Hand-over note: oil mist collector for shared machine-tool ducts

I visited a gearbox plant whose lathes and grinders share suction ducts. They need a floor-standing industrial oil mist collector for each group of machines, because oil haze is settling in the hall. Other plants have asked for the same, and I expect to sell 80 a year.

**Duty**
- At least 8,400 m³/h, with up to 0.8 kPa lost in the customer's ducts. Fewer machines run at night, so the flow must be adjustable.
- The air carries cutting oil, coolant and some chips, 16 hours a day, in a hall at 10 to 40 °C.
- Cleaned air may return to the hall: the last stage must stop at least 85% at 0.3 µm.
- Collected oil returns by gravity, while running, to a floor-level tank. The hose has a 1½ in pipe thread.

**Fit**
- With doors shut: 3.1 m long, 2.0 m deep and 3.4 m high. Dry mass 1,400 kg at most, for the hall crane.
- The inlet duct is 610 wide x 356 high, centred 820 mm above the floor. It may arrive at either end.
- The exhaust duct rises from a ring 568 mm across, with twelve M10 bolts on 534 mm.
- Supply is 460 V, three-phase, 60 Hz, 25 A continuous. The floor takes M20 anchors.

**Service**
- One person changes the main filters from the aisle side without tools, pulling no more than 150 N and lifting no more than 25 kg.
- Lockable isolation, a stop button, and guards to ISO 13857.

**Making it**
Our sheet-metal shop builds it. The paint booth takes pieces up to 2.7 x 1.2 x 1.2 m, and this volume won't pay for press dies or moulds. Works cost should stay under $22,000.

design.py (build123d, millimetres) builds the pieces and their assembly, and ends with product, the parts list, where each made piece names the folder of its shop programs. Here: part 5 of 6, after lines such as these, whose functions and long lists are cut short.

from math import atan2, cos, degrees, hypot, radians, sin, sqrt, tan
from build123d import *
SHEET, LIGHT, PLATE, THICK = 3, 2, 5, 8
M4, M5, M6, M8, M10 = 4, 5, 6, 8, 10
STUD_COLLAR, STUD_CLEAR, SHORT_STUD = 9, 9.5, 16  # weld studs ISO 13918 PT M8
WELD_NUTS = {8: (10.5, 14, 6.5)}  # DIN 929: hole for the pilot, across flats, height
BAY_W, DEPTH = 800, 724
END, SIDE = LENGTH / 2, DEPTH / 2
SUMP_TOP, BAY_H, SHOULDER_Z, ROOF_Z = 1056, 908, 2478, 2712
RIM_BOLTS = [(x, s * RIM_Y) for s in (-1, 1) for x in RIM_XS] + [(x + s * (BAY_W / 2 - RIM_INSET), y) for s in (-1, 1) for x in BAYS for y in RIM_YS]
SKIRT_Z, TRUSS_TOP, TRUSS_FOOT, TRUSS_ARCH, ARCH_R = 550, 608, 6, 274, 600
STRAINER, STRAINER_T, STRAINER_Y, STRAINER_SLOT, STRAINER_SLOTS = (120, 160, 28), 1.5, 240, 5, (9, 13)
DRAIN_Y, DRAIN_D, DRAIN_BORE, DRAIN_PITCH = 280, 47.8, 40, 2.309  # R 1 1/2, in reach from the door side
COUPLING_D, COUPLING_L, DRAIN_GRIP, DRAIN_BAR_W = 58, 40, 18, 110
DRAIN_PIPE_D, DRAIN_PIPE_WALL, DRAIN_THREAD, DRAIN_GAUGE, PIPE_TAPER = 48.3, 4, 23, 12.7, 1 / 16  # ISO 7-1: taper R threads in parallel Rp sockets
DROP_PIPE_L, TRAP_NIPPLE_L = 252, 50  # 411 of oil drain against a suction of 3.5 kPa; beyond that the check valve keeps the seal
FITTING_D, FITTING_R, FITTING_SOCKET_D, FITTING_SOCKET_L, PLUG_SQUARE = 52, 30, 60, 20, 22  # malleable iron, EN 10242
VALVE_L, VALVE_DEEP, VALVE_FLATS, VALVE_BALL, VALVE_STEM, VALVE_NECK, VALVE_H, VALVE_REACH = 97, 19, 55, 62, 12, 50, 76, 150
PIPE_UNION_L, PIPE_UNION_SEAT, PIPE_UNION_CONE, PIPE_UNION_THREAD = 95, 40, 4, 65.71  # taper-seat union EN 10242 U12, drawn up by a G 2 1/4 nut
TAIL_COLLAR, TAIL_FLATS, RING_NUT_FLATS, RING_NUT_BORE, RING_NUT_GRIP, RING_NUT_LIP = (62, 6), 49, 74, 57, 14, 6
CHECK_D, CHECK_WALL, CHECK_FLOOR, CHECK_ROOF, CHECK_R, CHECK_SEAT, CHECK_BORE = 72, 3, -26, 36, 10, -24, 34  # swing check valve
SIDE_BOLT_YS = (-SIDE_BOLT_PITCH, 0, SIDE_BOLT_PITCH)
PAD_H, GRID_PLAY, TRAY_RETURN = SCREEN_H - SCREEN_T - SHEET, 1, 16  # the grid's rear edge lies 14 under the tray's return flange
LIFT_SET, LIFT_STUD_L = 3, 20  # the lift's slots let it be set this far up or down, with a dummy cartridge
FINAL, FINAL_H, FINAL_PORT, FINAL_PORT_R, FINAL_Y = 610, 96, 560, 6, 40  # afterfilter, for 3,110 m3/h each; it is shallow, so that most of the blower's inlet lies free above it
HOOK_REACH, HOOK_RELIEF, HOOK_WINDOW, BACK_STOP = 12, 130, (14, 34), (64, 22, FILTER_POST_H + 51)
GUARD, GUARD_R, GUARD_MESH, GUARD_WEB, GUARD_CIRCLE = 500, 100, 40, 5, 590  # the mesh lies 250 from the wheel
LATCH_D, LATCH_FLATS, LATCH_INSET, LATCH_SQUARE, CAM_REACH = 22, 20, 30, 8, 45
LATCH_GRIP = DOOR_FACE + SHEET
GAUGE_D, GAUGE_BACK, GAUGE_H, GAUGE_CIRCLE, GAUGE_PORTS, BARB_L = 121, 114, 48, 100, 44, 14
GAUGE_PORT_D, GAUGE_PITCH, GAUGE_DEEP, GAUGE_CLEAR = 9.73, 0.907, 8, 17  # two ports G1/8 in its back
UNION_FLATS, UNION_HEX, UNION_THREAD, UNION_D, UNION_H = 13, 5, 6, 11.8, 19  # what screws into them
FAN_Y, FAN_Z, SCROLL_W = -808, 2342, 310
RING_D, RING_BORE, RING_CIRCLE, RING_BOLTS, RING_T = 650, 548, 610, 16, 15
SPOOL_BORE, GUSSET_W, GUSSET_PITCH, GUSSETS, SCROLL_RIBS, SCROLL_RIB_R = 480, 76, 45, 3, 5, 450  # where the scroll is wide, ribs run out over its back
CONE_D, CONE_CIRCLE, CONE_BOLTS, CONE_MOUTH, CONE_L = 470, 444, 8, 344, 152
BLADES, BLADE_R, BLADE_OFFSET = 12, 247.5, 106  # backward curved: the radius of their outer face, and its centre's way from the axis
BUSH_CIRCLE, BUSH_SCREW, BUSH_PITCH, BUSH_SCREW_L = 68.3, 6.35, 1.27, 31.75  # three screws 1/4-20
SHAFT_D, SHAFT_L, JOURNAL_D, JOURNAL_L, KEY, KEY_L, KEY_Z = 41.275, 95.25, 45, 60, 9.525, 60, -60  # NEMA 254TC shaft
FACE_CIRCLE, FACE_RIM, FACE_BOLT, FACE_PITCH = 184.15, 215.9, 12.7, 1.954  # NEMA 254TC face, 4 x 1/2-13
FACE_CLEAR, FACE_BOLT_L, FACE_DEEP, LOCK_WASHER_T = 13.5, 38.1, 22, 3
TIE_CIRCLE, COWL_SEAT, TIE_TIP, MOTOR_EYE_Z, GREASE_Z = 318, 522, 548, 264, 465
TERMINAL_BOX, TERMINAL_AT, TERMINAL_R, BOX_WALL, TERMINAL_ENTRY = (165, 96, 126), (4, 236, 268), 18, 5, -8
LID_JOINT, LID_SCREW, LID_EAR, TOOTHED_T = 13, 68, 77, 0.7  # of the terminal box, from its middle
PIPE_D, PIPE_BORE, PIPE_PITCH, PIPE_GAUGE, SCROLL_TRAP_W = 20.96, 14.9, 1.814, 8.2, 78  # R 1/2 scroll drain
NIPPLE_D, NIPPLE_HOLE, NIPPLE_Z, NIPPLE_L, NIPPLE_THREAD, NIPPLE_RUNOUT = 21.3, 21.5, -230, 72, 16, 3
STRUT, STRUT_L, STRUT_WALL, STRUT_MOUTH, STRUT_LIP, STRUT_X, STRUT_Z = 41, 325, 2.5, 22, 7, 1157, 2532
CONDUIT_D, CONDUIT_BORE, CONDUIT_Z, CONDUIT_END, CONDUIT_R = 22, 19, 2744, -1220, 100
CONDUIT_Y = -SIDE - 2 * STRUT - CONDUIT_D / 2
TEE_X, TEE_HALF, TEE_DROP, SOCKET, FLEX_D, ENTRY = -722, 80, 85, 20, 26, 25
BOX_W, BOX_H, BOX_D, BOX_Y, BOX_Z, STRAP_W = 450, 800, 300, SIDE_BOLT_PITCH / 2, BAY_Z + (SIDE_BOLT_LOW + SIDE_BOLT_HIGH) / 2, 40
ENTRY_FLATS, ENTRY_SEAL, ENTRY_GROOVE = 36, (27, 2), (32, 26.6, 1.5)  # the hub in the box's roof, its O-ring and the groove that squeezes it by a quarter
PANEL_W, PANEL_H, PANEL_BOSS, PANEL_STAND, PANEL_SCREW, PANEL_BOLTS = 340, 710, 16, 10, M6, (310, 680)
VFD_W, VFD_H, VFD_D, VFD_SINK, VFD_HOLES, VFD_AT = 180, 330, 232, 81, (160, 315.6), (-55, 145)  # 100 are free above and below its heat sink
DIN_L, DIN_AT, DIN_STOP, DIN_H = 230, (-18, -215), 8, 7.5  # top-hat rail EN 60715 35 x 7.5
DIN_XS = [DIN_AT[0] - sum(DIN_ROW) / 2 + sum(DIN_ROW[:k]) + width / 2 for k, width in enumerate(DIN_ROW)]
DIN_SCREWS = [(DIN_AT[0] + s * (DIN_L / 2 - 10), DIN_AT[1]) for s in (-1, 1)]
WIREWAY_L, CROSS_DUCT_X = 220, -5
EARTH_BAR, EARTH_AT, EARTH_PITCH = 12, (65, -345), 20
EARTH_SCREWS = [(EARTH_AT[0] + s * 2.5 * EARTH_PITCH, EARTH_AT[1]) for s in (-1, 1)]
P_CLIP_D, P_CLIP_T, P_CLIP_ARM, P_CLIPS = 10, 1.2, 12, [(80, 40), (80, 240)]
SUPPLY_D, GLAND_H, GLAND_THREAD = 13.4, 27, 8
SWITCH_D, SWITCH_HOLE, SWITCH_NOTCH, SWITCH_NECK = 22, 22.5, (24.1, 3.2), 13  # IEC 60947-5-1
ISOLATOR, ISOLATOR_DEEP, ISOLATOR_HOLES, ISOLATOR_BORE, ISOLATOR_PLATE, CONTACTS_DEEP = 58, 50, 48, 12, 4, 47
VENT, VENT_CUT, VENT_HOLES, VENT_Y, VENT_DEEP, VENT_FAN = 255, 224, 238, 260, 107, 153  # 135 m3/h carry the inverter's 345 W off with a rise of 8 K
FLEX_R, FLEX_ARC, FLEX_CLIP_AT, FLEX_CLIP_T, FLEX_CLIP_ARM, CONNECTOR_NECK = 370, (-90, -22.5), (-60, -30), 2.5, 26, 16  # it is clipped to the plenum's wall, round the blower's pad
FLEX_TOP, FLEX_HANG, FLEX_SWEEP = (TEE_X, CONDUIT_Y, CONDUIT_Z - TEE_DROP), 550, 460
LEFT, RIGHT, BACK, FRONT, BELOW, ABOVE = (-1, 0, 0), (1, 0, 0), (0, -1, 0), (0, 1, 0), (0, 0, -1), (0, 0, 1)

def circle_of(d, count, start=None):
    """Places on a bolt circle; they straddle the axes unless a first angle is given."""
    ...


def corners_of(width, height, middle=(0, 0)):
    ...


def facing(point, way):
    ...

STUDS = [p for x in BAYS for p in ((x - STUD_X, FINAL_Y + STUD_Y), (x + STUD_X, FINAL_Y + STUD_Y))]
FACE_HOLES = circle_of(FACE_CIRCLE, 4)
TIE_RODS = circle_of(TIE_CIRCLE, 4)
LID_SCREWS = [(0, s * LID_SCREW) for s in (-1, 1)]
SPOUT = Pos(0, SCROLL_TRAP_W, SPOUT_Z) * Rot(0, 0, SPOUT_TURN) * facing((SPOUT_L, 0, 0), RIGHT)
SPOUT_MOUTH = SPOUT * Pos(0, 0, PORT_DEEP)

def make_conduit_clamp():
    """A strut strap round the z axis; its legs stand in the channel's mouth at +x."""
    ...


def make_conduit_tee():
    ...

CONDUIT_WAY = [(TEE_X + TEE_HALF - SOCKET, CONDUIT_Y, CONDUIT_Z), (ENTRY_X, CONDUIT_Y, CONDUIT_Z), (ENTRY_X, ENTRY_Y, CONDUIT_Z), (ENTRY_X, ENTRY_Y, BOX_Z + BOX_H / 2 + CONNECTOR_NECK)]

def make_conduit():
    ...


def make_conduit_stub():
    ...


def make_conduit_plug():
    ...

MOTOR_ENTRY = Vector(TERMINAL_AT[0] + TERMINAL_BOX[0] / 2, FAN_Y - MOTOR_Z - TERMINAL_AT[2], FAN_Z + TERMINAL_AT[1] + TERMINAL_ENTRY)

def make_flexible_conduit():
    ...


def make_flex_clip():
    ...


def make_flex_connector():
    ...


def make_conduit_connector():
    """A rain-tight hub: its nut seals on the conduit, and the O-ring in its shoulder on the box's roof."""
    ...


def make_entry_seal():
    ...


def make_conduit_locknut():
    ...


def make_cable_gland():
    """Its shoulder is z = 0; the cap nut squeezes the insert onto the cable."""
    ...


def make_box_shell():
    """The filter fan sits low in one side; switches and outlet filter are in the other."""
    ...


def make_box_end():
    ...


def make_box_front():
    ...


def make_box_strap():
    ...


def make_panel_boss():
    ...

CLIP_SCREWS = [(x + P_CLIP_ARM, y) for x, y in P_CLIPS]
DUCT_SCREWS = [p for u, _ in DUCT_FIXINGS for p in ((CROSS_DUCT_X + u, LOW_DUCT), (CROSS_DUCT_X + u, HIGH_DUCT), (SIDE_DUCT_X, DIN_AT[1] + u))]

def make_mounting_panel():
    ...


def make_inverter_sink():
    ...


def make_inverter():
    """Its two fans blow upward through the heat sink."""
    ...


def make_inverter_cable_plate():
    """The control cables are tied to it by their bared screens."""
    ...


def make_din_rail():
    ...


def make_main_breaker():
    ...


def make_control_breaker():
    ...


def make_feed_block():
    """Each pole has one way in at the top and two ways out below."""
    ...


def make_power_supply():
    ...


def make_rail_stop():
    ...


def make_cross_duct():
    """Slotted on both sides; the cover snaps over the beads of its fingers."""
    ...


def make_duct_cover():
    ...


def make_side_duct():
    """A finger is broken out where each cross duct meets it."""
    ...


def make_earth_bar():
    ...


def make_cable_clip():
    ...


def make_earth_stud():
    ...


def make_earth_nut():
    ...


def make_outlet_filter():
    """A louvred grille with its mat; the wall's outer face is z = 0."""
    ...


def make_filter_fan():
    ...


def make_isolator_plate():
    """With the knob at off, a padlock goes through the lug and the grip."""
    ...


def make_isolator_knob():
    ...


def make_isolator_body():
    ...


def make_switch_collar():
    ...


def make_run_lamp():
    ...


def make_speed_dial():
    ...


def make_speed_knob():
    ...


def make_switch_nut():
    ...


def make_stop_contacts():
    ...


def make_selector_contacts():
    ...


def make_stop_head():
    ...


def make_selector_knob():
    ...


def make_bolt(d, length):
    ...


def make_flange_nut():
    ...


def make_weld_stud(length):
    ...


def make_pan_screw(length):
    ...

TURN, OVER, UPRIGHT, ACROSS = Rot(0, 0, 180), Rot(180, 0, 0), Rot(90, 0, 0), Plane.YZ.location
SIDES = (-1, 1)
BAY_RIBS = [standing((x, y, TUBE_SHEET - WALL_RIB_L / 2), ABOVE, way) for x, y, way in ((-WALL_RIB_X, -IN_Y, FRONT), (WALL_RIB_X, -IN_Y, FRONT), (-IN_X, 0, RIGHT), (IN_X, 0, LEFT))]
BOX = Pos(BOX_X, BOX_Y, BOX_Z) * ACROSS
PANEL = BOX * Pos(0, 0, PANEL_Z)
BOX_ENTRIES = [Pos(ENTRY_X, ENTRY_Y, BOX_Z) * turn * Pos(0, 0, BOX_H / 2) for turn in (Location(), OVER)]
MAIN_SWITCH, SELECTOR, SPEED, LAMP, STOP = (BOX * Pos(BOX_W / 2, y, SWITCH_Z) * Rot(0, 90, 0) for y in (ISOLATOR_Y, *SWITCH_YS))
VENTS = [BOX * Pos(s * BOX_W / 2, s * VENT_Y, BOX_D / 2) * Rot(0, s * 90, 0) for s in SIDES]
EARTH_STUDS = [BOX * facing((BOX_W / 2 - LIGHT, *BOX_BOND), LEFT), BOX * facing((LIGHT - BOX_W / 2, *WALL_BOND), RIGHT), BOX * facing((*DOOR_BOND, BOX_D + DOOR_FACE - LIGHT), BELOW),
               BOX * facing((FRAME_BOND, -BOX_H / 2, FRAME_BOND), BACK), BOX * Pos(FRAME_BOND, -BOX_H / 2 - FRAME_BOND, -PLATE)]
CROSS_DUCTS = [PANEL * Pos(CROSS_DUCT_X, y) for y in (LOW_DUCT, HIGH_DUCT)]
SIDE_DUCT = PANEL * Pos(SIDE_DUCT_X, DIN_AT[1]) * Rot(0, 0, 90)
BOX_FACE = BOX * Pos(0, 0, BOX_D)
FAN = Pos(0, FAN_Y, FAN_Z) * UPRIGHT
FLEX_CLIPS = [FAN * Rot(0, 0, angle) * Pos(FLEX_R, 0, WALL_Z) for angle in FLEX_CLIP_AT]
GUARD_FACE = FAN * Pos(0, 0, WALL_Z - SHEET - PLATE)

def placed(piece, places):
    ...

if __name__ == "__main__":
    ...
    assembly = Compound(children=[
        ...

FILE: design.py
        *placed(make_conduit_clamp(), [Pos(s * STRUT_X, CONDUIT_Y, CONDUIT_Z) * ACROSS for s in SIDES]),  # Conduit clamp
        Pos(CONDUIT_WAY[0]) * make_conduit(),  # Conduit-1
        Pos(TEE_X, CONDUIT_Y, CONDUIT_Z) * make_conduit_tee(),  # Conduit tee-1
        Pos(CONDUIT_END, CONDUIT_Y, CONDUIT_Z) * ACROSS * make_conduit_stub(),  # Conduit stub-1
        Pos(CONDUIT_END, CONDUIT_Y, CONDUIT_Z) * ACROSS * make_conduit_plug(),  # Conduit plug-1
        Pos(FLEX_TOP) * make_flexible_conduit(),  # Flexible conduit-1
        *placed(make_flex_clip(), FLEX_CLIPS),  # Flex clip
        *placed(make_weld_stud(SHORT_STUD), [at * Pos(FLEX_CLIP_ARM, 0, 0) for at in FLEX_CLIPS]),  # Clip stud
        *placed(make_flange_nut(), [at * Pos(FLEX_CLIP_ARM, 0, 2 * P_CLIP_T) for at in FLEX_CLIPS]),  # Clip nut
        facing(MOTOR_ENTRY, RIGHT) * make_flex_connector(),  # Flex connector-1
        BOX_ENTRIES[0] * make_conduit_connector(),  # Conduit connector-1
        BOX_ENTRIES[0] * Pos(0, 0, ENTRY_GROOVE[2] / 2) * make_entry_seal(),  # Entry seal-1
        BOX_ENTRIES[1] * make_cable_gland(),  # Cable gland-1
        *placed(make_conduit_locknut(), [at * Pos(0, 0, -LIGHT) * OVER for at in BOX_ENTRIES]),  # Conduit locknut

        BOX * make_box_shell(),  # Box shell-1
        *placed(make_box_end(), [BOX * Pos(0, v, 0) * UPRIGHT for v in (BOX_H / 2, LIGHT - BOX_H / 2)]),  # Box end
        BOX_FACE * Pos(0, 0, -SHEET) * make_box_front(),  # Box front-1
        *placed(make_box_strap(), [Pos(END, y, BOX_Z) * ACROSS for y in SIDE_BOLT_YS[1:]]),  # Box strap
        *placed(make_panel_boss(), [BOX * Pos(*p, LIGHT) for p in corners_of(*PANEL_BOLTS)]),  # Panel boss
        PANEL * Pos(0, 0, -PLATE) * make_mounting_panel(),  # Mounting panel-1
        *placed(make_bolt(PANEL_SCREW, 12), [PANEL * Pos(p) for p in corners_of(*PANEL_BOLTS)]),  # Panel screw
        PANEL * Pos(VFD_AT) * make_inverter_sink(),  # Inverter sink-1
        PANEL * Pos(VFD_AT) * make_inverter(),  # Inverter-1
        PANEL * Pos(VFD_AT) * make_inverter_cable_plate(),  # Inverter cable plate-1
        *placed(make_bolt(5, 10), [PANEL * Pos(*p, 3) for p in corners_of(*VFD_HOLES, VFD_AT)]),  # Inverter screw
        PANEL * Pos(DIN_AT) * make_din_rail(),  # DIN rail-1
        *placed(make_rail_stop(), [PANEL * Pos(DIN_XS[k], DIN_AT[1]) for k in (0, -1)]),  # Rail stop
        PANEL * Pos(DIN_XS[1], DIN_AT[1]) * make_feed_block(),  # Feed block-1
        PANEL * Pos(DIN_XS[2], DIN_AT[1]) * make_main_breaker(),  # Main breaker-1
        PANEL * Pos(DIN_XS[3], DIN_AT[1]) * make_control_breaker(),  # Control breaker-1
        PANEL * Pos(DIN_XS[4], DIN_AT[1]) * make_power_supply(),  # Power supply-1
        *placed(make_cross_duct(), CROSS_DUCTS),  # Cross duct
        SIDE_DUCT * make_side_duct(),  # Side duct-1
        *placed(make_duct_cover(), [*CROSS_DUCTS, SIDE_DUCT]),  # Duct cover
        PANEL * Pos(EARTH_AT) * make_earth_bar(),  # Earth bar-1
        *placed(make_pan_screw(30), [PANEL * Pos(*p, 2 * EARTH_BAR) for p in EARTH_SCREWS]),  # Earth bar screw
        *placed(make_cable_clip(), [PANEL * Pos(p) for p in P_CLIPS]),  # Cable clip
        *placed(make_pan_screw(8), [PANEL * Pos(*p, z) for points, z in ((DIN_SCREWS, 1), (CLIP_SCREWS, 2 * P_CLIP_T), (DUCT_SCREWS, LIGHT)) for p in points]),  # Clip screw
        *placed(make_earth_stud(), EARTH_STUDS),  # Earth stud
        *placed(make_earth_nut(), [at * Pos(0, 0, 4) for at in EARTH_STUDS]),  # Earth nut
        VENTS[0] * make_filter_fan(),  # Filter fan-1
        VENTS[1] * make_outlet_filter(),  # Outlet filter-1
        *placed(make_pan_screw(10), [at * Pos(*p, -LIGHT) * OVER for at in VENTS for p in corners_of(VENT_HOLES, VENT_HOLES)]),  # Grille screw
        MAIN_SWITCH * make_isolator_plate(),  # Isolator plate-1
        MAIN_SWITCH * make_isolator_knob(),  # Isolator knob-1
        MAIN_SWITCH * make_isolator_body(),  # Isolator body-1
        *placed(make_pan_screw(16), [MAIN_SWITCH * Pos(*p, ISOLATOR_PLATE) for p in corners_of(ISOLATOR_HOLES, ISOLATOR_HOLES)]),  # Isolator screw
        SELECTOR * make_switch_collar(),  # Selector collar-1
        SELECTOR * make_selector_knob(),  # Selector knob-1
        SELECTOR * make_selector_contacts(),  # Selector contacts-1
        SPEED * make_speed_dial(),  # Speed dial-1
        SPEED * make_speed_knob(),  # Speed knob-1
        LAMP * make_run_lamp(),  # Run lamp-1
        STOP * make_switch_collar(),  # Stop collar-1
        STOP * make_stop_head(),  # Stop head-1
        STOP * make_stop_contacts(),  # Stop contacts-1
        *placed(make_switch_nut(), [at * Pos(0, 0, -LIGHT) * OVER for at in (SELECTOR, SPEED, STOP)]),  # Switch nut
        LAMP * Pos(0, 0, -LIGHT) * OVER * make_switch_nut(),  # Lamp nut-1
    ])

    def of(piece, count, lot=0):
        """The names of one lot of a piece's copies."""
        return [f"{piece}-{lot * count + k + 1}" for k in range(count)]

    def gauge(n):
        return [f"{part}-{n}" for part in ("Gauge", "Gauge dial", "Gauge pointer", "Gauge cover", "Gauge fitting")] + ["Drip fitting-1" if n == 1 else "Gauge filter-1"]

    def fit_gauge(n):
        """Both its ports are fitted on the bench."""
        return [put(f"Gauge gasket-{n}", FRONT), *group(f"gauge {n}", [put(gauge(n)[:4]), put(gauge(n)[4:], BACK)], FRONT)]

    def made(material, finish, *names, **more):
        return {name: {"folder": name.lower().replace(" ", "_").replace("-", "_"), "material": material, "finish": finish, **more} for name in names}

    def bought(what, material, finish, grams, **more):
        return {"bought": what, "material": material, "finish": finish, "grams": grams, **more}

    def thread(male, d, pitch, start, end):
        return {"male": male, "d": d, "pitch": pitch, "from": list(start), "to": list(end)}

    def drain_thread(male, way, start, length):
        return thread(male, DRAIN_D, DRAIN_PITCH, Vector(way) * start, Vector(way) * (start + length))

    def weld_stud(length, grams):
        return bought(f"weld stud M8 x {length}, ISO 13918 PT, steel 4.8, copper plated", STEEL, "copper plated steel", grams, threads=[thread(True, M8, 1.25, (0, 0, 2), (0, 0, length))])

    def locking_bolt(d, pitch, length, grams):
        return bought(f"serrated hex flange bolt M{d} x {length}, class 8.8, zinc plated, DIN 6921", "steel", ZINC, grams, threads=[thread(True, d, pitch, (0, 0, -2 * pitch), (0, 0, -length))])

    def joined(how, copies, *others):
        return [[copy, other, how] for copy in ([copies] if isinstance(copies, str) else copies) for other in others]

    def put(copies, way=None, travel=60, **more):
        step = {"put": [copies] if isinstance(copies, str) else list(copies), **more}
        return {**step, "from": list(way), "travel": travel} if way else step

    def moves(*legs):
        return [[far * c for c in way] for way, far in legs]

    def tilt(at, angle):
        """A turn that raises the door side."""
        return {"at": list(at.position), "axis": list(RIGHT), "angle": angle}

    def led(copies, *legs):
        return put(copies, path=moves(*legs))

    def from_inside(copies, way):
        """Three fasteners under the screen rail, which come through the doorway, and three over the tube sheet."""
        return [led(copies[:3], (way, 120), (ABOVE, 300), (FRONT, DEPTH)), led(copies[3:], (way, 75), (ABOVE, 100))]

    def round_the_rims(lot, out):
        """A joint's bolts come through the doorways: along the back, the front and each side of the bays."""
        bolts = of("Rim bolt", len(RIM_BOLTS), lot)
        return [led(row, (out, 70), (way, 130), (ABOVE, 380 if out == BELOW else 300), (FRONT, DEPTH))
                for row, way in ((bolts[:9], FRONT), (bolts[9:18], BACK), (bolts[18:24], RIGHT), (bolts[24:], LEFT))]

    def group(name, steps, *way, **more):
        return [{"group": name, "steps": steps}, put("@" + name, *way, **more)]

    STEEL, GALVANISED, BLUE, ZINC, DARK = "mild steel S235", "galvanised steel DX51D", "#0b4fa6 paint", "zinc steel", "blackened steel"
    MOTOR = "three-phase motor NEMA 254TC TEFC, 11.2 kW (15 hp), 230/460 V 60 Hz, 3500 rpm"
    HINGE = "weld-on barrel hinge 14 x 80 with weld flats and drive-in pin"
    LATCH, LOCK = (f"quarter-turn {kind} latch M22, IP65, grip {LATCH_GRIP}, cam {CAM_REACH}" for kind in ("T-handle", "square-key"))
    INVERTER, GAUGE = "frequency inverter 11 kW, 380-480 V, 27 A, 180 x 330 x 232", "differential pressure gauge 121, 0 to 2 kPa"
    AFTER, BALL_VALVE = f"mini-pleat air filter {FINAL} x {FINAL} x {FINAL_H}, 95% at 0.3 um, 3400 m3/h, with gasket", "ball valve Rp 1 1/2, female, lever, DN 40, 25 bar"
    MAIN, RUN = "lockable rotary main switch, 3-pole 32 A 600 V, plate 64", "panel selector switch 22 mm, off and run, 1 NO"
    EMERGENCY, SETTER = "emergency stop button 22 mm with latching mushroom head, 2 NC", "panel potentiometer 22 mm with knob, 10 kohm"
    PILOT, SWING_CHECK = "LED pilot lamp 22 mm, green, 24 V 0.5 W", "swing check valve Rp 1 1/2, DN 40, 10 bar"
    TRAP_UNION = "galvanised taper-seat union R 1 1/2 x Rp 1 1/2, EN 10242 U12"
    grille_threads = [thread(False, 4, 0.7, (*p, 0), (*p, 10)) for p in corners_of(VENT_HOLES, VENT_HOLES)]
    collar_threads, ring_threads = [thread(True, SWITCH_D, 1.5, (0, 0, -LIGHT), (0, 0, -SWITCH_NECK))], [thread(False, SWITCH_D, 1.5, (0, 0, 0), (0, 0, 5))]
    housing_threads = [thread(True, LATCH_D, 1.5, (0, 0, 0), (0, 0, -LATCH_GRIP + 0.1))]
    spindle_threads = [thread(False, M6, 1, (0, 0, 0.5 - LATCH_GRIP - PLATE), (0, 0, 9 - LATCH_GRIP))]
    socket_threads = [drain_thread(False, way, FITTING_R, FITTING_SOCKET_L) for way in (LEFT, ABOVE, RIGHT)]
    union_threads = [thread(True, GAUGE_PORT_D, GAUGE_PITCH, (0, 0, 0), (0, 0, -UNION_THREAD))]

    pieces = {
        **made(STEEL, BLUE, "End frame", "Foot pad", "Sump wall", "Sump floor", "Truss", "Sump tie", "Sump ledge", "Sump rib", "Floor rib", "Drain bar", "Strainer post", "Inlet blank",
               "Bay shell", "Bay front", "Bay rim", "Side rim", "Tube sheet", "Tube sheet rib", "Tube sheet tie", "Wall rib", "Screen rail", "Screen keeper", "Screen seat", "Lift seat", "Lift pad",
               "Cartridge guide", "Tap standpipe", "Plenum ledge", "Filter stop", "Filter guide", "Strut lug", "Scroll rib", "Scroll ring", "Plate doubler", "Plate pilot",
               "Plenum back", "Plenum front", "Plenum roof", "Plenum rim", "Filter deck", "Filter post", "Bulkhead", "Blower post", "Back rib", "Roof rib", "Inlet guard", "Lifting lug", "Shoulder cover",
               "Main door", "Gauge door", "Upper door", "Door rail", "Main stile", "Upper stile", "Door stop", "Door lug", "Lug stop",
               "Blower pad", "Spool flange", "Spool", "Spool gusset", "Scroll back", "Scroll wrapper", "Neck plate", "Scroll front", "Motor plate", "Motor register", "Plate stiffener"),
        **made(STEEL, BLUE, "Drain nipple", threads=[thread(True, PIPE_D, PIPE_PITCH, (0, 0, 0), (0, 0, NIPPLE_THREAD - NIPPLE_RUNOUT))]),
        **made(STEEL, BLUE, "Plenum tie", folder="sump_tie"), **made(STEEL, BLUE, "Tap boss", folder="panel_boss"),
        **made(STEEL, "light grey paint", "Box shell", "Box end", "Box front", "Box strap", "Panel boss", "Box door", "Box rail", "Box stile"),
        **made(STEEL, ZINC, "Rear bracket", "Front bracket", "Lift shim", "Lift rail", "Lift rod", "Support bar", "Cradle tie", "Handle arm", "Handle grip",
               "Screen grid", "Screen rib", "Hold-down bar", "Hold-down arm", "Seal retainer", "Mounting panel"),
        **made("stainless steel 304", "stainless steel", "Drain strainer", "Drip leg"),
        **made("free-cutting steel 11SMnPb30", ZINC, "Pivot pin"),
        **made(STEEL, "#55524d paint", "Inlet flange"),
        **made(STEEL, "#2c2a2c paint", "Outlet band", "Outlet flange"),
        **made(GALVANISED, ZINC, "Inlet collar", "Duct flange", "Transition collar", "Transition seat", "Left transition", "Right transition",
               "Screen tray", "Screen pull", "Inner liner", "Outer liner", "Conduit", "Conduit stub"),
        **made("steel DC01", ZINC, "End cap", "Drain cone"), **made("steel DC01", ZINC, "Drain cap", folder="end_cap"),
        **made("cast polyurethane", "#d8cfae plastic", "Foot potting", "Head potting"),
        **made("steel DC01", BLUE, "Inlet cone"),
        **made("aluminium 5083", "aluminium", "Wheel backplate", "Wheel blade", "Wheel shroud"),
        **made("aluminium 6061-T6", "aluminium", "Wheel hub"),
        **made("rubber NBR", "black rubber", "Ring gasket", "Inlet gasket", "Gauge gasket"),  # 40 Shore A
        **made("PTFE", "white plastic", "Shaft seal"),
        "Joint seal": bought("closed-cell nitrile sponge tape, 6 thick, 7.3 m", "foam", "light grey plastic", 380),
        "Joint spacer": bought("heavy washer 8.4 x 21 x 4, DIN 7349", "steel", ZINC, 9.1),
        "Neck seal": bought("oil-resistant polyurethane sealant, 90 ml", "rubber PU", "light grey plastic", 110),
        **made(STEEL, BLUE, "Drain coupling", threads=[drain_thread(False, ABOVE, 0, COUPLING_L)]),
        **made(STEEL, ZINC, "Drop pipe", threads=[drain_thread(True, ABOVE, z, DRAIN_THREAD) for z in (0, DROP_PIPE_L - DRAIN_THREAD)]),
        "Trap nipple": bought(f"galvanised barrel nipple R 1 1/2 x {TRAP_NIPPLE_L}, EN 10241", "steel", ZINC, 180, threads=[drain_thread(True, ABOVE, z, DRAIN_THREAD) for z in (0, TRAP_NIPPLE_L - DRAIN_THREAD)]),
        "Trap tee": bought("galvanised tee Rp 1 1/2, EN 10242 B1", "cast iron", ZINC, 650, threads=socket_threads),
        "Trap elbow": bought("galvanised elbow Rp 1 1/2, EN 10242 A1", "cast iron", ZINC, 480, threads=socket_threads[:2]),
        "Trap plug": bought("galvanised plug R 1 1/2, EN 10242 T8", "cast iron", ZINC, 220, threads=[drain_thread(True, ABOVE, 0, DRAIN_GRIP + PLATE)]),
        "Drain valve": bought(BALL_VALVE, "brass", "nickel", 930, threads=[drain_thread(False, way, VALVE_L / 2 - VALVE_DEEP, VALVE_DEEP) for way in (LEFT, RIGHT)]),
        "Valve lever": bought(BALL_VALVE, "steel", "red paint", 320),
        "Union tail": bought(TRAP_UNION, "cast iron", ZINC, 300, threads=[drain_thread(True, ABOVE, PIPE_UNION_L - DRAIN_THREAD, DRAIN_THREAD)]),
        "Union nut": bought(TRAP_UNION, "cast iron", ZINC, 280, threads=[thread(False, PIPE_UNION_THREAD, DRAIN_PITCH, (0, 0, PIPE_UNION_SEAT - RING_NUT_GRIP), (0, 0, PIPE_UNION_SEAT + TAIL_COLLAR[1]))]),
        "Union socket": bought(TRAP_UNION, "cast iron", ZINC, 380, threads=[
            drain_thread(False, ABOVE, 0, FITTING_SOCKET_L), thread(True, PIPE_UNION_THREAD, DRAIN_PITCH, (0, 0, FITTING_SOCKET_L), (0, 0, PIPE_UNION_SEAT))]),
        "Check valve": bought(SWING_CHECK, "brass", "brass", 900, threads=[drain_thread(False, way, CHECK_D / 2, VALVE_DEEP) for way in (LEFT, RIGHT)]),
        "Check flap": bought(SWING_CHECK, "brass", "brass", 60),
        "Scroll trap": bought("drain trap Rp 1/2 of malleable iron fittings", "cast iron", DARK, 520, threads=[
            thread(False, PIPE_D, PIPE_PITCH, (0, 0, 0), (0, 0, -13)), thread(False, PIPE_D, PIPE_PITCH, SPOUT_MOUTH.position, SPOUT.position)]),
        "Mesh pad": bought(f"knitted polypropylene filter mesh, {PAD_H} thick", "PP", "white plastic", 770),
        "Pleat pack": bought("pleated glass and polyester filter media, 22.8 m2", "felt", "#e9e4d2 plastic", 6500),
        "Cartridge gasket": bought("nitrile sponge strip 20 x 10, joined to a ring", "foam", "black rubber", 60),
        "Main door seal": bought("nitrile sponge D profile 20 x 10, hollow, 3.1 m", "foam", "black rubber", 170),
        "Upper door seal": bought("nitrile sponge D profile 20 x 10, hollow, 2.2 m", "foam", "black rubber", 120),
        "Box door seal": bought("nitrile sponge D profile 20 x 10, hollow, 2.25 m", "foam", "black rubber", 125),
        "Afterfilter frame": bought(AFTER, "aluminium", "aluminium", 2300),
        "Afterfilter media": bought(AFTER, "felt", "white plastic", 2200),
        "Afterfilter gasket": bought(AFTER, "foam", "black rubber", 80),
        "Lift stud": weld_stud(LIFT_STUD_L, 6.6), **dict.fromkeys(("Cone stud", "Clip stud"), weld_stud(SHORT_STUD, 5.3)),
        **dict.fromkeys(("Flange nut", "Lift nut", "Cone nut", "Clip nut", "Cowl nut"), bought("serrated flange nut M8, class 8, zinc plated, DIN 6923", "steel", ZINC, 7.9, threads=[thread(False, M8, 1.25, (0, 0, 0), (0, 0, 8))])),
        **dict.fromkeys(("Rim bolt", "Guard bolt"), locking_bolt(M8, 1.25, 20, 17)), "Lift bolt": locking_bolt(M8, 1.25, 25, 19), "Cam screw": locking_bolt(M6, 1, 12, 7.5),
        "Cone washer": bought("hardened clamping washer 8.4 x 23 x 4, DIN 6340", "steel", ZINC, 11),
        "Retainer screw": bought("hexagon bolt M5 x 12, class 8.8, with locking patch", "steel", ZINC, 3, threads=[thread(True, M5, 0.8, (0, 0, 0), (0, 0, -12))]),
        "Hinge knuckle": bought(HINGE, STEEL, BLUE, 32), "Hinge socket": bought(HINGE, STEEL, BLUE, 31),
        "Box hinge knuckle": bought(HINGE, STEEL, "light grey paint", 32), "Box hinge socket": bought(HINGE, STEEL, "light grey paint", 31),
        "Hinge pin": bought(HINGE, "steel", ZINC, 35), "Hinge ring": bought(HINGE, "brass", "brass", 0.9),
        "Latch housing": bought(LATCH, "zinc", "black paint", 55, threads=housing_threads), "Latch handle": bought(LATCH, "zinc", "black paint", 150, threads=spindle_threads),
        "Lock housing": bought(LOCK, "zinc", "black paint", 55, threads=housing_threads), "Lock insert": bought(LOCK, "zinc", "chrome", 42, threads=spindle_threads),
        "Latch nut": bought("panel nut M22 x 1.5", "steel", ZINC, 10, threads=[thread(False, LATCH_D, 1.5, (0, 0, 0), (0, 0, 5))]),
        "Latch cam": bought("cam 45 for a quarter-turn latch, square 8", "steel", ZINC, 32),
        "Gauge": bought(GAUGE, "aluminium", "light grey paint", 480, threads=[
            *(thread(False, 4, 0.7, (*p, 0), (*p, 9)) for p in circle_of(GAUGE_CIRCLE, 3, 90)),
            *(thread(False, GAUGE_PORT_D, GAUGE_PITCH, (0, s * GAUGE_PORTS / 2, 0), (0, s * GAUGE_PORTS / 2, GAUGE_DEEP)) for s in SIDES)]),
        "Gauge fitting": bought("push-in pneumatic fitting G1/8, 6 mm tube, straight, 10 bar", "brass", "nickel", 14, threads=union_threads),
        "Drip fitting": bought("compression fitting G1/8 with clamp ring, 8 mm tube, straight", "brass", "brass", 18, threads=union_threads),
        "Gauge filter": bought("sintered bronze vent filter G1/8", "brass", "brass", 11, threads=union_threads),
        "Gauge dial": bought(GAUGE, "aluminium", "white paint", 21), "Gauge pointer": bought(GAUGE, "aluminium", "black paint", 0.6), "Gauge cover": bought(GAUGE, "acrylic", "clear", 31),
        "Pressure tap": bought("push-in fitting M6 for 6 mm hose", "brass", "brass", 8, threads=[thread(True, 6, 1, (0, 0, 0), (0, 0, -5))]),
        "Inlet bolt": bought("hexagon bolt M8 x 20, class 8.8, with sealing and locking patch", "steel", ZINC, 13, threads=[thread(True, M8, 1.25, (0, 0, 0), (0, 0, -20))]),
        "Inlet nut": bought("hexagon weld nut DIN 929 M8", STEEL, BLUE, 5.3, threads=[thread(False, M8, 1.25, (0, 0, 0), (0, 0, WELD_NUTS[M8][2]))]),
        "Motor": bought(MOTOR, "cast iron", "#b39a55 paint", 116000, threads=[
            *(thread(False, FACE_BOLT, FACE_PITCH, (*p, 0), (*p, FACE_DEEP)) for p in FACE_HOLES), *(thread(True, M8, 1.25, (*p, COWL_SEAT), (*p, TIE_TIP)) for p in TIE_RODS),
            *(thread(False, M6, 1, *(Vector(x, LID_JOINT - deep, z) + TERMINAL_AT for deep in (0, 2 * M6))) for x, z in LID_SCREWS),
            thread(False, ENTRY, 1.5, *(Vector(TERMINAL_BOX[0] / 2 - deep, TERMINAL_ENTRY, 0) + TERMINAL_AT for deep in (0, BOX_WALL)))]),
        "Rating plate": bought(MOTOR, "aluminium", "#2a2a30 paint", 18),
        "Motor shaft": bought(MOTOR, "steel C45", "bare steel", 1700),
        "Terminal lid": bought("gasketed terminal box lid for frame 254TC", "cast iron", "#b39a55 paint", 1000),  # it comes on the motor, as do its screws and the cowl's nuts
        "Motor bolt": bought("hexagon bolt 1/2-13 x 1 1/2 in, grade 5", "steel", ZINC, 53, threads=[thread(True, FACE_BOLT, FACE_PITCH, (0, 0, 0), (0, 0, -FACE_BOLT_L))]),
        "Washer": bought("conical spring washer 10.5 x 23 x 2.5, DIN 6796", "steel", ZINC, 6.4),
        "Lock washer": bought("conical spring washer 13 x 29 x 3, DIN 6796", "steel", ZINC, 12), "Toothed washer": bought("toothed lock washer M6, DIN 6798 A", "steel", ZINC, 0.3),
        "Shaft key": bought("square key 3/8 in x 60", "steel C45", "bare steel", 43),
        "Taper bush": bought("flanged taper bush QD SD, bore 1 5/8 in", "cast iron", DARK, 590),
        "Bush screw": bought("hexagon bolt 1/4-20 x 1 1/4 in, grade 5, with locking patch", "steel", DARK, 10, threads=[thread(True, BUSH_SCREW, BUSH_PITCH, (0, 0, 0), (0, 0, -BUSH_SCREW_L))]),
        "Strut": bought("strut channel 41 x 82, back to back, 325 long", "steel", ZINC, 1800),
        "Channel nut": bought("strut channel nut M10", "steel", ZINC, 36, threads=[thread(False, 10, 1.5, (0, 0, 0), (0, 0, 8))]),
        "Conduit clamp": bought("strut pipe clip for 22 mm conduit", "steel", ZINC, 55),
        "Conduit tee": bought("conduit body type T with compression clamp hubs", "aluminium", "aluminium", 310),
        "Conduit plug": bought("tube plug 22", "TPE", "black plastic", 3),
        "Flexible conduit": bought("liquid-tight flexible conduit 3/4 in, 2.8 m", "TPE", "grey plastic", 1245, tube=FLEX_D),  # a steel spiral in a plastic sheath
        "Flex clip": bought("P-clip 26 mm, band 20 wide, rubber-lined steel, M8", "steel", ZINC, 28),
        "Flex connector": bought("liquid-tight clamp connector M25", "zinc", ZINC, 90, threads=[thread(True, ENTRY, 1.5, (0, 0, 0), (0, 0, -10))]),
        "Conduit connector": bought("rain-tight conduit clamp hub M25, IP66", "zinc", ZINC, 110, threads=[thread(True, ENTRY, 1.5, (0, 0, 0), (0, 0, -10))]),
        "Conduit locknut": bought("conduit locknut M25", "steel", ZINC, 12, threads=[thread(False, ENTRY, 1.5, (0, 0, 0), (0, 0, 4))]),
        "Cable gland": bought("brass cable gland M25 x 1.5, cable 10 to 17 mm, IP68", "brass", "chrome", 75, threads=[thread(True, ENTRY, 1.5, (0, 0, 0), (0, 0, -GLAND_THREAD))]),
        **dict.fromkeys(("Cross duct", "Side duct"), bought(f"slotted wiring duct 40 x 60, {WIREWAY_L} long", "PVC", "grey plastic", 52)),
        "Duct cover": bought(f"wiring duct cover 40, {WIREWAY_L} long", "PVC", "grey plastic", 24),
        "Feed block": bought("distribution terminal block for a 35 mm rail, 3-pole, 10 mm2, 57 A 600 V", "PA6 V0", "grey plastic", 130),
        "Inverter sink": bought(INVERTER, "aluminium", "aluminium", 3060), "Inverter": bought(INVERTER, "PC-ABS V0", "dark grey plastic", 3740),
        "Inverter cable plate": bought(INVERTER, "steel", ZINC, 90),
        "DIN rail": bought(f"top-hat rail 35 x 7.5, {DIN_L} long", "steel", ZINC, 85), "Rail stop": bought("end clamp for a 35 mm rail", "PA6", "grey plastic", 11),
        "Main breaker": bought("circuit breaker 3-pole C30 480 V", "PA6-GF30 V0", "light grey plastic", 330),
        "Control breaker": bought("circuit breaker 2-pole C2 480 V", "PA6-GF30 V0", "light grey plastic", 220),
        "Power supply": bought("rail power supply, 200-500 V in, 24 V 2.5 A out", "PA6-GF30 V0", "light grey plastic", 430),
        "Earth bar": bought("earth bar with four screw terminals", "brass", "brass", 150), "Cable clip": bought("nylon P-clip for a 10 mm bundle", "PA6", "black plastic", 1),
        "Earth stud": bought("earth weld stud M6 x 12 with collar", STEEL, "copper", 6, threads=[thread(True, 6, 1, (0, 0, 3), (0, 0, 15))]),
        "Earth nut": bought("serrated flange lock nut M6", "steel", ZINC, 3, threads=[thread(False, 6, 1, (0, 0, 0), (0, 0, 6))]),
        "Filter fan": bought("cabinet filter fan, cut-out 224, 180 m3/h, 24 V 10 W", "ABS V0", "light grey plastic", 1800, threads=grille_threads),

        "Outlet filter": bought("cabinet outlet filter, cut-out 224", "ABS V0", "light grey plastic", 520, threads=grille_threads),
        "Isolator plate": bought(MAIN, "ABS", "yellow plastic", 18), "Isolator knob": bought(MAIN, "PA6", "red plastic", 20),
        "Isolator body": bought(MAIN, "PA6", "black plastic", 170, threads=[thread(False, 4, 0.7, (*p, -LIGHT), (*p, -14)) for p in corners_of(ISOLATOR_HOLES, ISOLATOR_HOLES)]),
        "Selector collar": bought(RUN, "PA6", "black plastic", 8, threads=collar_threads), "Selector knob": bought(RUN, "PA6", "black plastic", 9),
        "Stop collar": bought(EMERGENCY, "PA6", "yellow plastic", 8, threads=collar_threads), "Stop head": bought(EMERGENCY, "PA6", "red plastic", 18),
        "Selector contacts": bought(RUN, "PA6", "grey plastic", 22), "Stop contacts": bought(EMERGENCY, "PA6", "grey plastic", 28),
        "Speed dial": bought(SETTER, "PA6", "black plastic", 24, threads=collar_threads), "Speed knob": bought(SETTER, "PA6", "black plastic", 6),
        "Run lamp": bought(PILOT, "PC", "green plastic", 22, threads=collar_threads), "Lamp nut": bought(PILOT, "PA6", "black plastic", 2, threads=ring_threads),
        "Switch nut": bought("panel nut M22 x 1.5, nylon", "PA6", "grey plastic", 2, threads=ring_threads),
        "End bolt": {"bought": "ISO7380 M10x25", "finish": BLUE}, "Collar screw": {"bought": "ISO4017 M6x25", "finish": DARK}, "Collar nut": {"bought": "ISO7040 M6", "finish": DARK},
        **{name: {"bought": size} for name, size in {
            "Bay bolt": "ISO4017 M10x25", "Bay nut": "ISO7040 M10", "E-clip": "DIN6799 9", "Wing nut": "DIN315 M8",
            "Gauge screw": "ISO7045 M4x12", "Tap plug": "ISO4017 M6x8", "Gasket spacer": "ISO7089 M10", "Entry seal": "ORING 27x2",
            "Spool bolt": "ISO4017 M10x25", "Plate bolt": "ISO4017 M10x30", "Lid screw": "ISO4017 M6x12", "Strut bolt": "ISO4017 M10x25",
            "Panel screw": "ISO4017 M6x12", "Inverter screw": "ISO4017 M5x10", "Earth bar screw": "ISO7045 M4x30", "Clip screw": "ISO7045 M4x8",
            "Clinch nut": "CLINCH M4", "Pull screw": "ISO7045 M4x10", "Grille screw": "ISO7045 M4x10", "Isolator screw": "ISO7045 M4x16"}.items()},
    }

    bodies, joints, stops, followers = {"frame": []}, [], [], []

    # Stand and sump: seal welded (MIG), leak tested and painted
    joins = [
        *joined("weld", "Sump floor-1", *of("Sump wall", 2), *of("End frame", 2)), *joined("weld", "Drain bar-1", "Sump floor-1", "Drain coupling-1", *of("Sump wall", 2)),
        *joined("weld", of("Inlet nut", 16), "End frame-1"), *joined("weld", of("Inlet nut", 16, 1), "End frame-2"),
        *joined("weld", of("End frame", 2), *of("Sump wall", 2), "Truss-1"), ["Truss-1", "Sump wall-1", "weld"],
        *joined("weld", of("Sump tie", 2) + of("Sump ledge", 2), *of("Sump wall", 2)),
        *joined("weld", "Sump floor-1", *of("Floor rib", 4), "Strainer post-1"),
        *joined("weld", "Sump wall-1", *of("Sump rib", 2)), *joined("weld", "Sump wall-2", *of("Sump rib", 2, 1)),
        *joined("weld", "Sump tie-1", "Sump rib-1", "Sump rib-4"), *joined("weld", "Sump tie-2", "Sump rib-2", "Sump rib-3"),
        *joined("weld", "End frame-1", "Sump ledge-1", "Foot pad-1", "Foot pad-3"), *joined("weld", "End frame-2", "Sump ledge-2", "Foot pad-2", "Foot pad-4"),
        *joined("weld", of("Inlet collar", 2), "Inlet flange-1", *of("Duct flange", 2)), *joined("weld", "Inlet flange-1", *of("Duct flange", 2)),
    ]
    order = [
        put("Sump floor-1"), put(["Drain bar-1", *of("Floor rib", 4)], BELOW), put("Drain coupling-1", BELOW), put("Strainer post-1", ABOVE),
        *group("sump back", [put("Sump wall-1"), put(of("Sump rib", 2), FRONT)], BACK, 120), *group("sump front", [put("Sump wall-2"), put(of("Sump rib", 2, 1), BACK)], FRONT, 120),
        *group("inlet end", [put("End frame-1"), put(of("Inlet nut", 16), RIGHT, 80)], LEFT, 100), *group("blank end", [put("End frame-2"), put(of("Inlet nut", 16, 1), LEFT, 80)], RIGHT, 100),
        put("Truss-1", BACK), put(of("Foot pad", 4), BELOW), put(of("Sump tie", 2) + of("Sump ledge", 2), ABOVE),
        led("Drain strainer-1", (ABOVE, 60), (BACK, STRAINER_Y), (ABOVE, SUMP_TOP - SKIRT_Z)), put(f"Wing nut-{len(STUDS) + 1}", ABOVE, SUMP_TOP - SKIRT_Z),
        put("Inlet gasket-1", LEFT), put("Inlet gasket-2", RIGHT),
        *group("inlet", [put("Inlet flange-1"), put(of("Duct flange", 2), LEFT), put(of("Inlet collar", 2), LEFT, 80)], LEFT), put(of("Inlet bolt", 16), LEFT, 100),
        put("Inlet blank-1", RIGHT), put(of("Inlet bolt", 16, 1), RIGHT), put("Joint seal-1", ABOVE), put(of("Joint spacer", len(RIM_BOLTS)), ABOVE),
    ]

    # Filter bays: three like weldments, bolted to the sump and to each other; each bolt, tap and plug that passes a wall is bedded in sealant
    for k in range(3):
        shell, front, sheet, tie, pad, boss = (f"{piece}-{k + 1}" for piece in ("Bay shell", "Bay front", "Tube sheet", "Tube sheet tie", "Lift pad", "Tap standpipe"))
        rims, seats, ribs, sheet_ribs = of("Bay rim", 4, k), of("Screen seat", 2, k), of("Wall rib", 4, k), of("Tube sheet rib", 2, k)
        side_rims, guides = of("Side rim", 4, k), of("Cartridge guide", 2, k)
        joins += [
            *joined("weld", shell, *side_rims, *guides), *joined("weld", side_rims[::2], *rims[::2]), *joined("weld", side_rims[1::2], *rims[1::2]),
            *joined("weld", shell, front, sheet, seats[0], *rims[:2], *ribs, *of("Screen rail", 2, k), *of("Lift seat", 2, k), pad), *joined("weld", pad, *of("Lift stud", 4, k)),
            *joined("weld", front, sheet, seats[1], *rims[2:], *of("Hinge knuckle", 2, k)),
            *joined("weld", sheet, tie, boss, *sheet_ribs), *joined("weld", sheet_ribs, tie),
            *([rail, keeper, "weld"] for rail, keeper in zip(of("Screen rail", 2, k), of("Screen keeper", 2, k))),
        ]
        order += group(f"bay {k + 1}", [
            put(shell), *group(f"lift pad {k + 1}", [put(pad), put(of("Lift stud", 4, k), FRONT)], FRONT, DEPTH), put(ribs, FRONT, DEPTH),
            put(sheet, ABOVE), put(sheet_ribs, ABOVE), put(tie, ABOVE, 80), put(boss, ABOVE, 80), put(of("Screen rail", 2, k), BELOW, 100),
            put(of("Screen keeper", 2, k), FRONT, DEPTH), put(of("Lift seat", 2, k), FRONT, 120), *(led(guide, (way, 60), (FRONT, DEPTH)) for guide, way in zip(guides, (LEFT, RIGHT))), put(front, FRONT),
            put(seats, BELOW, 100), put(rims[::2], BELOW), put(rims[1::2], ABOVE), put(side_rims[::2], BELOW), put(side_rims[1::2], ABOVE), put(of("Hinge knuckle", 2, k), FRONT),
            *([put(f"Lug stop-{k}", FRONT)] if k else []), *([put([*of("Door stop", 2), "Earth stud-5"], RIGHT)] if k == 2 else []),
        ], ABOVE, BAY_H + 20)
    joins += [*joined("weld", of("Door stop", 2), "Bay shell-3"), ["Lug stop-1", "Bay front-2", "weld"], ["Lug stop-2", "Bay front-3", "weld"]]
    order += [
        *round_the_rims(0, BELOW),
        *from_inside(of("Bay bolt", 6), LEFT), *from_inside(of("Bay nut", 6), RIGHT), *from_inside(of("Bay bolt", 6, 1), RIGHT), *from_inside(of("Bay nut", 6, 1), LEFT),
        put(of("End bolt", 6), LEFT), *from_inside(of("Bay nut", 6, 2), RIGHT),
    ]

    joins += [*joined("weld", "Box shell-1", *of("Box end", 2), *of("Box strap", 2), *of("Panel boss", 4)), *joined("weld", "Box front-1", "Box shell-1", *of("Box end", 2), *of("Box hinge knuckle", 2))]
    ducts, covers = [*of("Cross duct", 2), "Side duct-1"], of("Duct cover", 3)
    joins += [[stud, sheet, "weld"] for stud, sheet in zip(of("Earth stud", 5), ("Box shell-1", "Box shell-1", "Box door-1", "Box end-2", "Bay shell-3"))]
    joins += [*([cover, duct, "snap"] for cover, duct in zip(covers, ducts)), *joined("clamp", of("Rail stop", 2), "DIN rail-1")]
    for name, kind, at, knob, seat, travel in (("isolator", "hinge", MAIN_SWITCH, "Isolator knob-1", "Isolator plate-1", 90), ("selector", "hinge", SELECTOR, "Selector knob-1", "Selector collar-1", 90),
                                               ("speed", "hinge", SPEED, "Speed knob-1", "Speed dial-1", 270), ("stop button", "slide", STOP, "Stop head-1", "Stop collar-1", 5)):
        bodies[name] = [knob]
        joints.append({"name": name, "type": kind, "on": "frame", "moves": name, "at": list(at.position), "axis": list(BACK), "range": [0, travel], "holds_by": [knob, seat]})
    order += [
        *group("control box", [
            put("Box shell-1"), put(of("Panel boss", 4), RIGHT, BOX_D), put("Earth stud-1", BACK), put("Earth stud-2", FRONT), put(of("Box strap", 2), LEFT),
            put("Box end-1", ABOVE), put("Box end-2", BELOW), put("Earth stud-4", BELOW), put("Box front-1", RIGHT), put(of("Box hinge knuckle", 2), RIGHT),
            put("Entry seal-1", ABOVE), put("Conduit connector-1", ABOVE), led("Conduit locknut-1", (BELOW, 60), (RIGHT, BOX_D)), put("Cable gland-1", BELOW), led("Conduit locknut-2", (ABOVE, 60), (RIGHT, BOX_D)),
            *group("panel", [
                put("Mounting panel-1"), put("DIN rail-1", RIGHT), put(of("Clip screw", 2), RIGHT),
                *(put(unit, BACK, DIN_L + 60) for unit in ("Rail stop-2", "Power supply-1", "Control breaker-1", "Main breaker-1", "Feed block-1", "Rail stop-1")),
                put([*ducts[:2], "Earth bar-1", *of("Cable clip", 2)], RIGHT, VFD_D), put(ducts[2], RIGHT, VFD_D), put(of("Clip screw", 10)[2:] + of("Earth bar screw", 2), RIGHT, VFD_D),
                put(["Inverter sink-1", "Inverter-1", "Inverter cable plate-1"], RIGHT, VFD_D), put(of("Inverter screw", 4), RIGHT, VFD_D),
            ], RIGHT, BOX_D),
            put(of("Panel screw", 4), RIGHT, BOX_D), led("Earth nut-1", (BACK, 60), (RIGHT, BOX_D)), led("Earth nut-2", (FRONT, 60), (RIGHT, BOX_D)),
            put("Filter fan-1", BACK, VENT_DEEP + 10), led(of("Grille screw", 4), (FRONT, 70), (ABOVE, 25), (RIGHT, BOX_D)),
            put("Outlet filter-1", FRONT), led(of("Grille screw", 4, 1), (BACK, 70), (BELOW, 25), (RIGHT, BOX_D)),
            led("Isolator body-1", (BACK, 60), (RIGHT, BOX_D)), put(["Isolator plate-1", "Isolator knob-1"], FRONT), put(of("Isolator screw", 4), FRONT),
            put(["Selector collar-1", "Selector knob-1"], FRONT), put(["Speed dial-1", "Speed knob-1"], FRONT), put("Run lamp-1", FRONT), put(["Stop collar-1", "Stop head-1"], FRONT),
            led([*of("Switch nut", 3), "Lamp nut-1"], (BACK, 60), (RIGHT, BOX_D)), led(["Selector contacts-1", "Stop contacts-1"], (BACK, 60), (RIGHT, BOX_D)),
        ], RIGHT),
        put(of("End bolt", 6, 1), RIGHT), *from_inside(of("Bay nut", 6, 3), LEFT), put("Earth nut-4", BELOW), put("Earth nut-5", RIGHT),
        led(["Pressure tap-1", *of("Tap plug", 2)], (BELOW, 60), (LEFT, 60), (FRONT, 300)), put("Joint seal-2", ABOVE), put(of("Joint spacer", len(RIM_BOLTS), 1), ABOVE),
    ]

    # Clean-air plenum
    lintels, lugs, filter_stops, filter_guides = of("Wall rib", 3, len(BAY_RIBS)), of("Lifting lug", 2) + of("Strut lug", 2), of("Filter stop", 6), of("Filter guide", 6)
    joins += [
        *joined("weld", ["Plenum back-1", "Plenum front-1"], "Plenum roof-1", "Filter deck-1", *of("Bulkhead", 2)),
        *joined("weld", "Plenum roof-1", "Filter deck-1", *of("Bulkhead", 2), *lugs, *of("Shoulder cover", 2), "Door stop-3"),
        *joined("weld", "Filter deck-1", *of("Bulkhead", 2), *of("Filter post", len(STUDS)), *filter_stops, *filter_guides, "Tap boss-1"),
        *([stop, guide, "weld"] for stop, guide in zip(filter_stops, filter_guides)),
        *joined("weld", of("Blower post", 2), "Plenum back-1", "Filter deck-1", "Plenum roof-1"), *joined("weld", "Plenum roof-1", *of("Roof rib", 3)),
        *joined("weld", "Plenum back-1", *of("Back rib", 2)), *joined("weld", "Plenum front-1", *lintels, *of("Lug stop", 2, 1)),
        *joined("weld", "Plenum back-1", "Plenum rim-1", "Blower pad-1", *lugs[2:], *of("Clip stud", 2)),
        *joined("weld", "Plenum front-1", "Plenum rim-2", *lugs[:2], *of("Hinge knuckle", 6, 1)),
        *joined("weld", of("Plenum rim", 2), *of("Plenum tie", 2), *of("Plenum ledge", 2)), *joined("weld", "Plenum roof-1", *of("Plenum ledge", 2)),
    ]
    order += [
        *group("plenum", [
            put("Filter deck-1"), put([*of("Filter post", len(STUDS)), *filter_stops, "Tap boss-1"], ABOVE), put(filter_guides, ABOVE, BACK_STOP[2]),
            *group("back wall", [put("Plenum back-1"), put(["Blower pad-1", *of("Clip stud", 2)], BACK), put(of("Blower post", 2) + of("Back rib", 2), FRONT)], BACK),
            put(of("Bulkhead", 2), FRONT, DEPTH), *group("roof", [put("Plenum roof-1"), put(of("Roof rib", 3), FRONT, DEPTH)], FRONT, DEPTH),
            *group("front wall", [put("Plenum front-1"), put(lintels, BACK), put(of("Hinge knuckle", 6, 1) + of("Lug stop", 2, 1), FRONT)], FRONT),
            put(of("Plenum rim", 2), BELOW), put(of("Plenum tie", 2) + of("Plenum ledge", 2), BELOW), put(lugs + of("Shoulder cover", 2), ABOVE, 250), put("Door stop-3", RIGHT),
        ], ABOVE),
        *round_the_rims(1, ABOVE),
        led("Pressure tap-2", (ABOVE, 60), (LEFT, 100), (FRONT, 300)), *fit_gauge(2), led(of("Gauge screw", 3, 1), (BACK, 60), (BELOW, 220), (FRONT, 180)),
    ]

    # Blower: built on the bench; the bolts through scroll and plate are bedded in sealant. Motor, plate and wheel go in as one unit, which hangs level
    # from a three-leg sling, on the motor's eye, its upper foot and the top stiffener's hole. Then the cone is centred in the wheel's eye, and the wheel spun by hand.
    # The whole is slung by the gussets' holes and the motor, and bolted to the plenum. Behind the guard, the gap can be gauged and set again with the wheel in.
    stays = of("Spool gusset", GUSSETS) + of("Scroll rib", SCROLL_RIBS)
    blades, lefts, rights = of("Wheel blade", BLADES), of("Left transition", 2), of("Right transition", 2)
    bodies["wheel"] = ["Motor shaft-1", "Shaft key-1", "Taper bush-1", *of("Bush screw", 3), "Wheel hub-1", "Wheel backplate-1", "Wheel shroud-1", *blades]
    joints.append({"name": "fan", "type": "hinge", "on": "frame", "moves": "wheel", "at": list(FAN.position), "axis": list(FRONT)})
    joins += [
        *joined("weld", "Spool-1", "Spool flange-1", "Scroll back-1"), *joined("weld", ["Scroll back-1", "Scroll front-1"], "Scroll wrapper-1", "Neck plate-1"),
        *joined("weld", stays, "Spool-1", "Spool flange-1", "Scroll back-1"), *joined("weld", of("Cone stud", CONE_BOLTS), "Scroll back-1"),
        *joined("weld", "Scroll wrapper-1", "Neck plate-1", "Drain nipple-1"), ["Scroll front-1", "Scroll ring-1", "weld"],
        *joined("weld", "Motor plate-1", "Plate doubler-1", "Plate pilot-1"), ["Plate doubler-1", "Plate pilot-1", "weld"],
        ["Ring gasket-1", "Blower pad-1", "glue"], ["Ring gasket-2", "Scroll front-1", "glue"], *joined("glue", "Neck seal-1", "Scroll wrapper-1", *of("Transition collar", 2)),
        *joined("weld", "Outlet band-1", "Outlet flange-1", *lefts, *rights), *joined("weld", lefts, *rights),
        [*of("Transition collar", 2), "weld"], *joined("weld", "Transition seat-1", *of("Transition collar", 2), *lefts, *rights),
        *joined("weld", "Motor plate-1", "Motor register-1", *of("Plate stiffener", 4)), *joined("weld", of("Plate stiffener", 4)[::2], *of("Plate stiffener", 4)[1::2]),
        *joined("weld", blades, "Wheel backplate-1", "Wheel shroud-1"), ["Wheel hub-1", "Wheel backplate-1", "weld"],  # TIG, then balanced
        *joined("press", "Taper bush-1", "Motor shaft-1", "Wheel hub-1"),
    ]
    collar_sides = ((slice(0, 2), BACK), (slice(2, 6), LEFT), (slice(6, 8), FRONT), (slice(8, 12), RIGHT))
    order += [
        put("Ring gasket-1", BACK), put(of("Gasket spacer", RING_BOLTS), BACK),
        *group("blower", [
            put("Scroll back-1"), put(of("Cone stud", CONE_BOLTS), FRONT), put("Spool-1", FRONT), put(stays, FRONT, 130), put("Spool flange-1", FRONT),
            put("Scroll wrapper-1", BACK), put("Neck plate-1", ABOVE, 80), put("Drain nipple-1", BELOW),
            *group("scroll front", [put("Scroll front-1"), put("Scroll ring-1", FRONT)], BACK),
            *group("outlet", [
                put("Transition collar-1"), put("Transition collar-2", FRONT), put("Transition seat-1", ABOVE), put(lefts, ABOVE), put(rights[0], BACK), put(rights[1], FRONT),
                *group("outlet ring", [put("Outlet band-1"), put("Outlet flange-1", ABOVE)], ABOVE),
            ], ABOVE, 80),
            put("Neck seal-1", in_place="poured"),
            *(led(of("Collar screw", 12)[side], (way, -SCROLL_W / 2), (ABOVE, 400)) for side, way in collar_sides), *(put(of("Collar nut", 12)[side], way) for side, way in collar_sides),
            put("Scroll trap-1", BELOW, 80), put("Ring gasket-2", BACK), put(of("Gasket spacer", RING_BOLTS, 1), BACK),
            *group("power pack", [
                put("Motor plate-1"), put("Plate doubler-1", FRONT), put("Plate pilot-1", FRONT), put("Motor register-1", BACK), *(put(side, BACK, 90) for side in of("Plate stiffener", 4)),
                put(["Motor-1", "Motor shaft-1", "Rating plate-1"], BACK, 200), put(of("Cowl nut", 4), BACK), put(of("Lock washer", 4), FRONT), put(of("Motor bolt", 4), FRONT),
                put("Shaft seal-1", FRONT, SHAFT_L), put("Seal retainer-1", FRONT, SHAFT_L), put(of("Retainer screw", 4), FRONT, SHAFT_L), put("Shaft key-1", RIGHT),
                *group("wheel", [
                    put("Wheel backplate-1"), put("Wheel hub-1", FRONT), put(blades, FRONT), put("Wheel shroud-1", FRONT), put("Taper bush-1", FRONT, 180), put(of("Bush screw", 3), FRONT, 180),
                ], FRONT, 100),
                put("Flex connector-1", RIGHT),
            ], BACK, 300),
            put(of("Washer", RING_BOLTS, 1), BACK), put(of("Plate bolt", RING_BOLTS), BACK),
            put("Inlet cone-1", FRONT, SCROLL_W), put(of("Cone washer", CONE_BOLTS), FRONT, CONE_L), put(of("Cone nut", CONE_BOLTS), FRONT, CONE_L),
        ], BACK),
        *(led(of(piece, RING_BOLTS // 4, k), (BACK, 30), (ABOVE if k < 2 else BELOW, 45), (way, 600)) for piece in ("Washer", "Spool bolt") for k, way in enumerate((RIGHT, LEFT, LEFT, RIGHT))),
        put("Inlet guard-1", turn=tilt(GUARD_FACE * Pos(0, GUARD / 2, 0), 90), path=moves((BELOW, 300), (FRONT, DEPTH))), led(of("Guard bolt", 4)[:2], (FRONT, 60), (BELOW, 200), (FRONT, DEPTH)),
        put(of("Guard bolt", 4)[2:], FRONT, DEPTH + 20),
    ]

    joins += [
        *joined("clamp", "Conduit clamp-1", "Strut-1", "Conduit stub-1"), *joined("clamp", "Conduit clamp-2", "Strut-2", "Conduit-1"),
        *joined("clamp", "Conduit tee-1", "Conduit-1", "Conduit stub-1", "Flexible conduit-1"), ["Conduit connector-1", "Conduit-1", "clamp"],
        *joined("clamp", ["Flex connector-1", *of("Flex clip", 2)], "Flexible conduit-1"), ["Conduit plug-1", "Conduit stub-1", "press"],
    ]
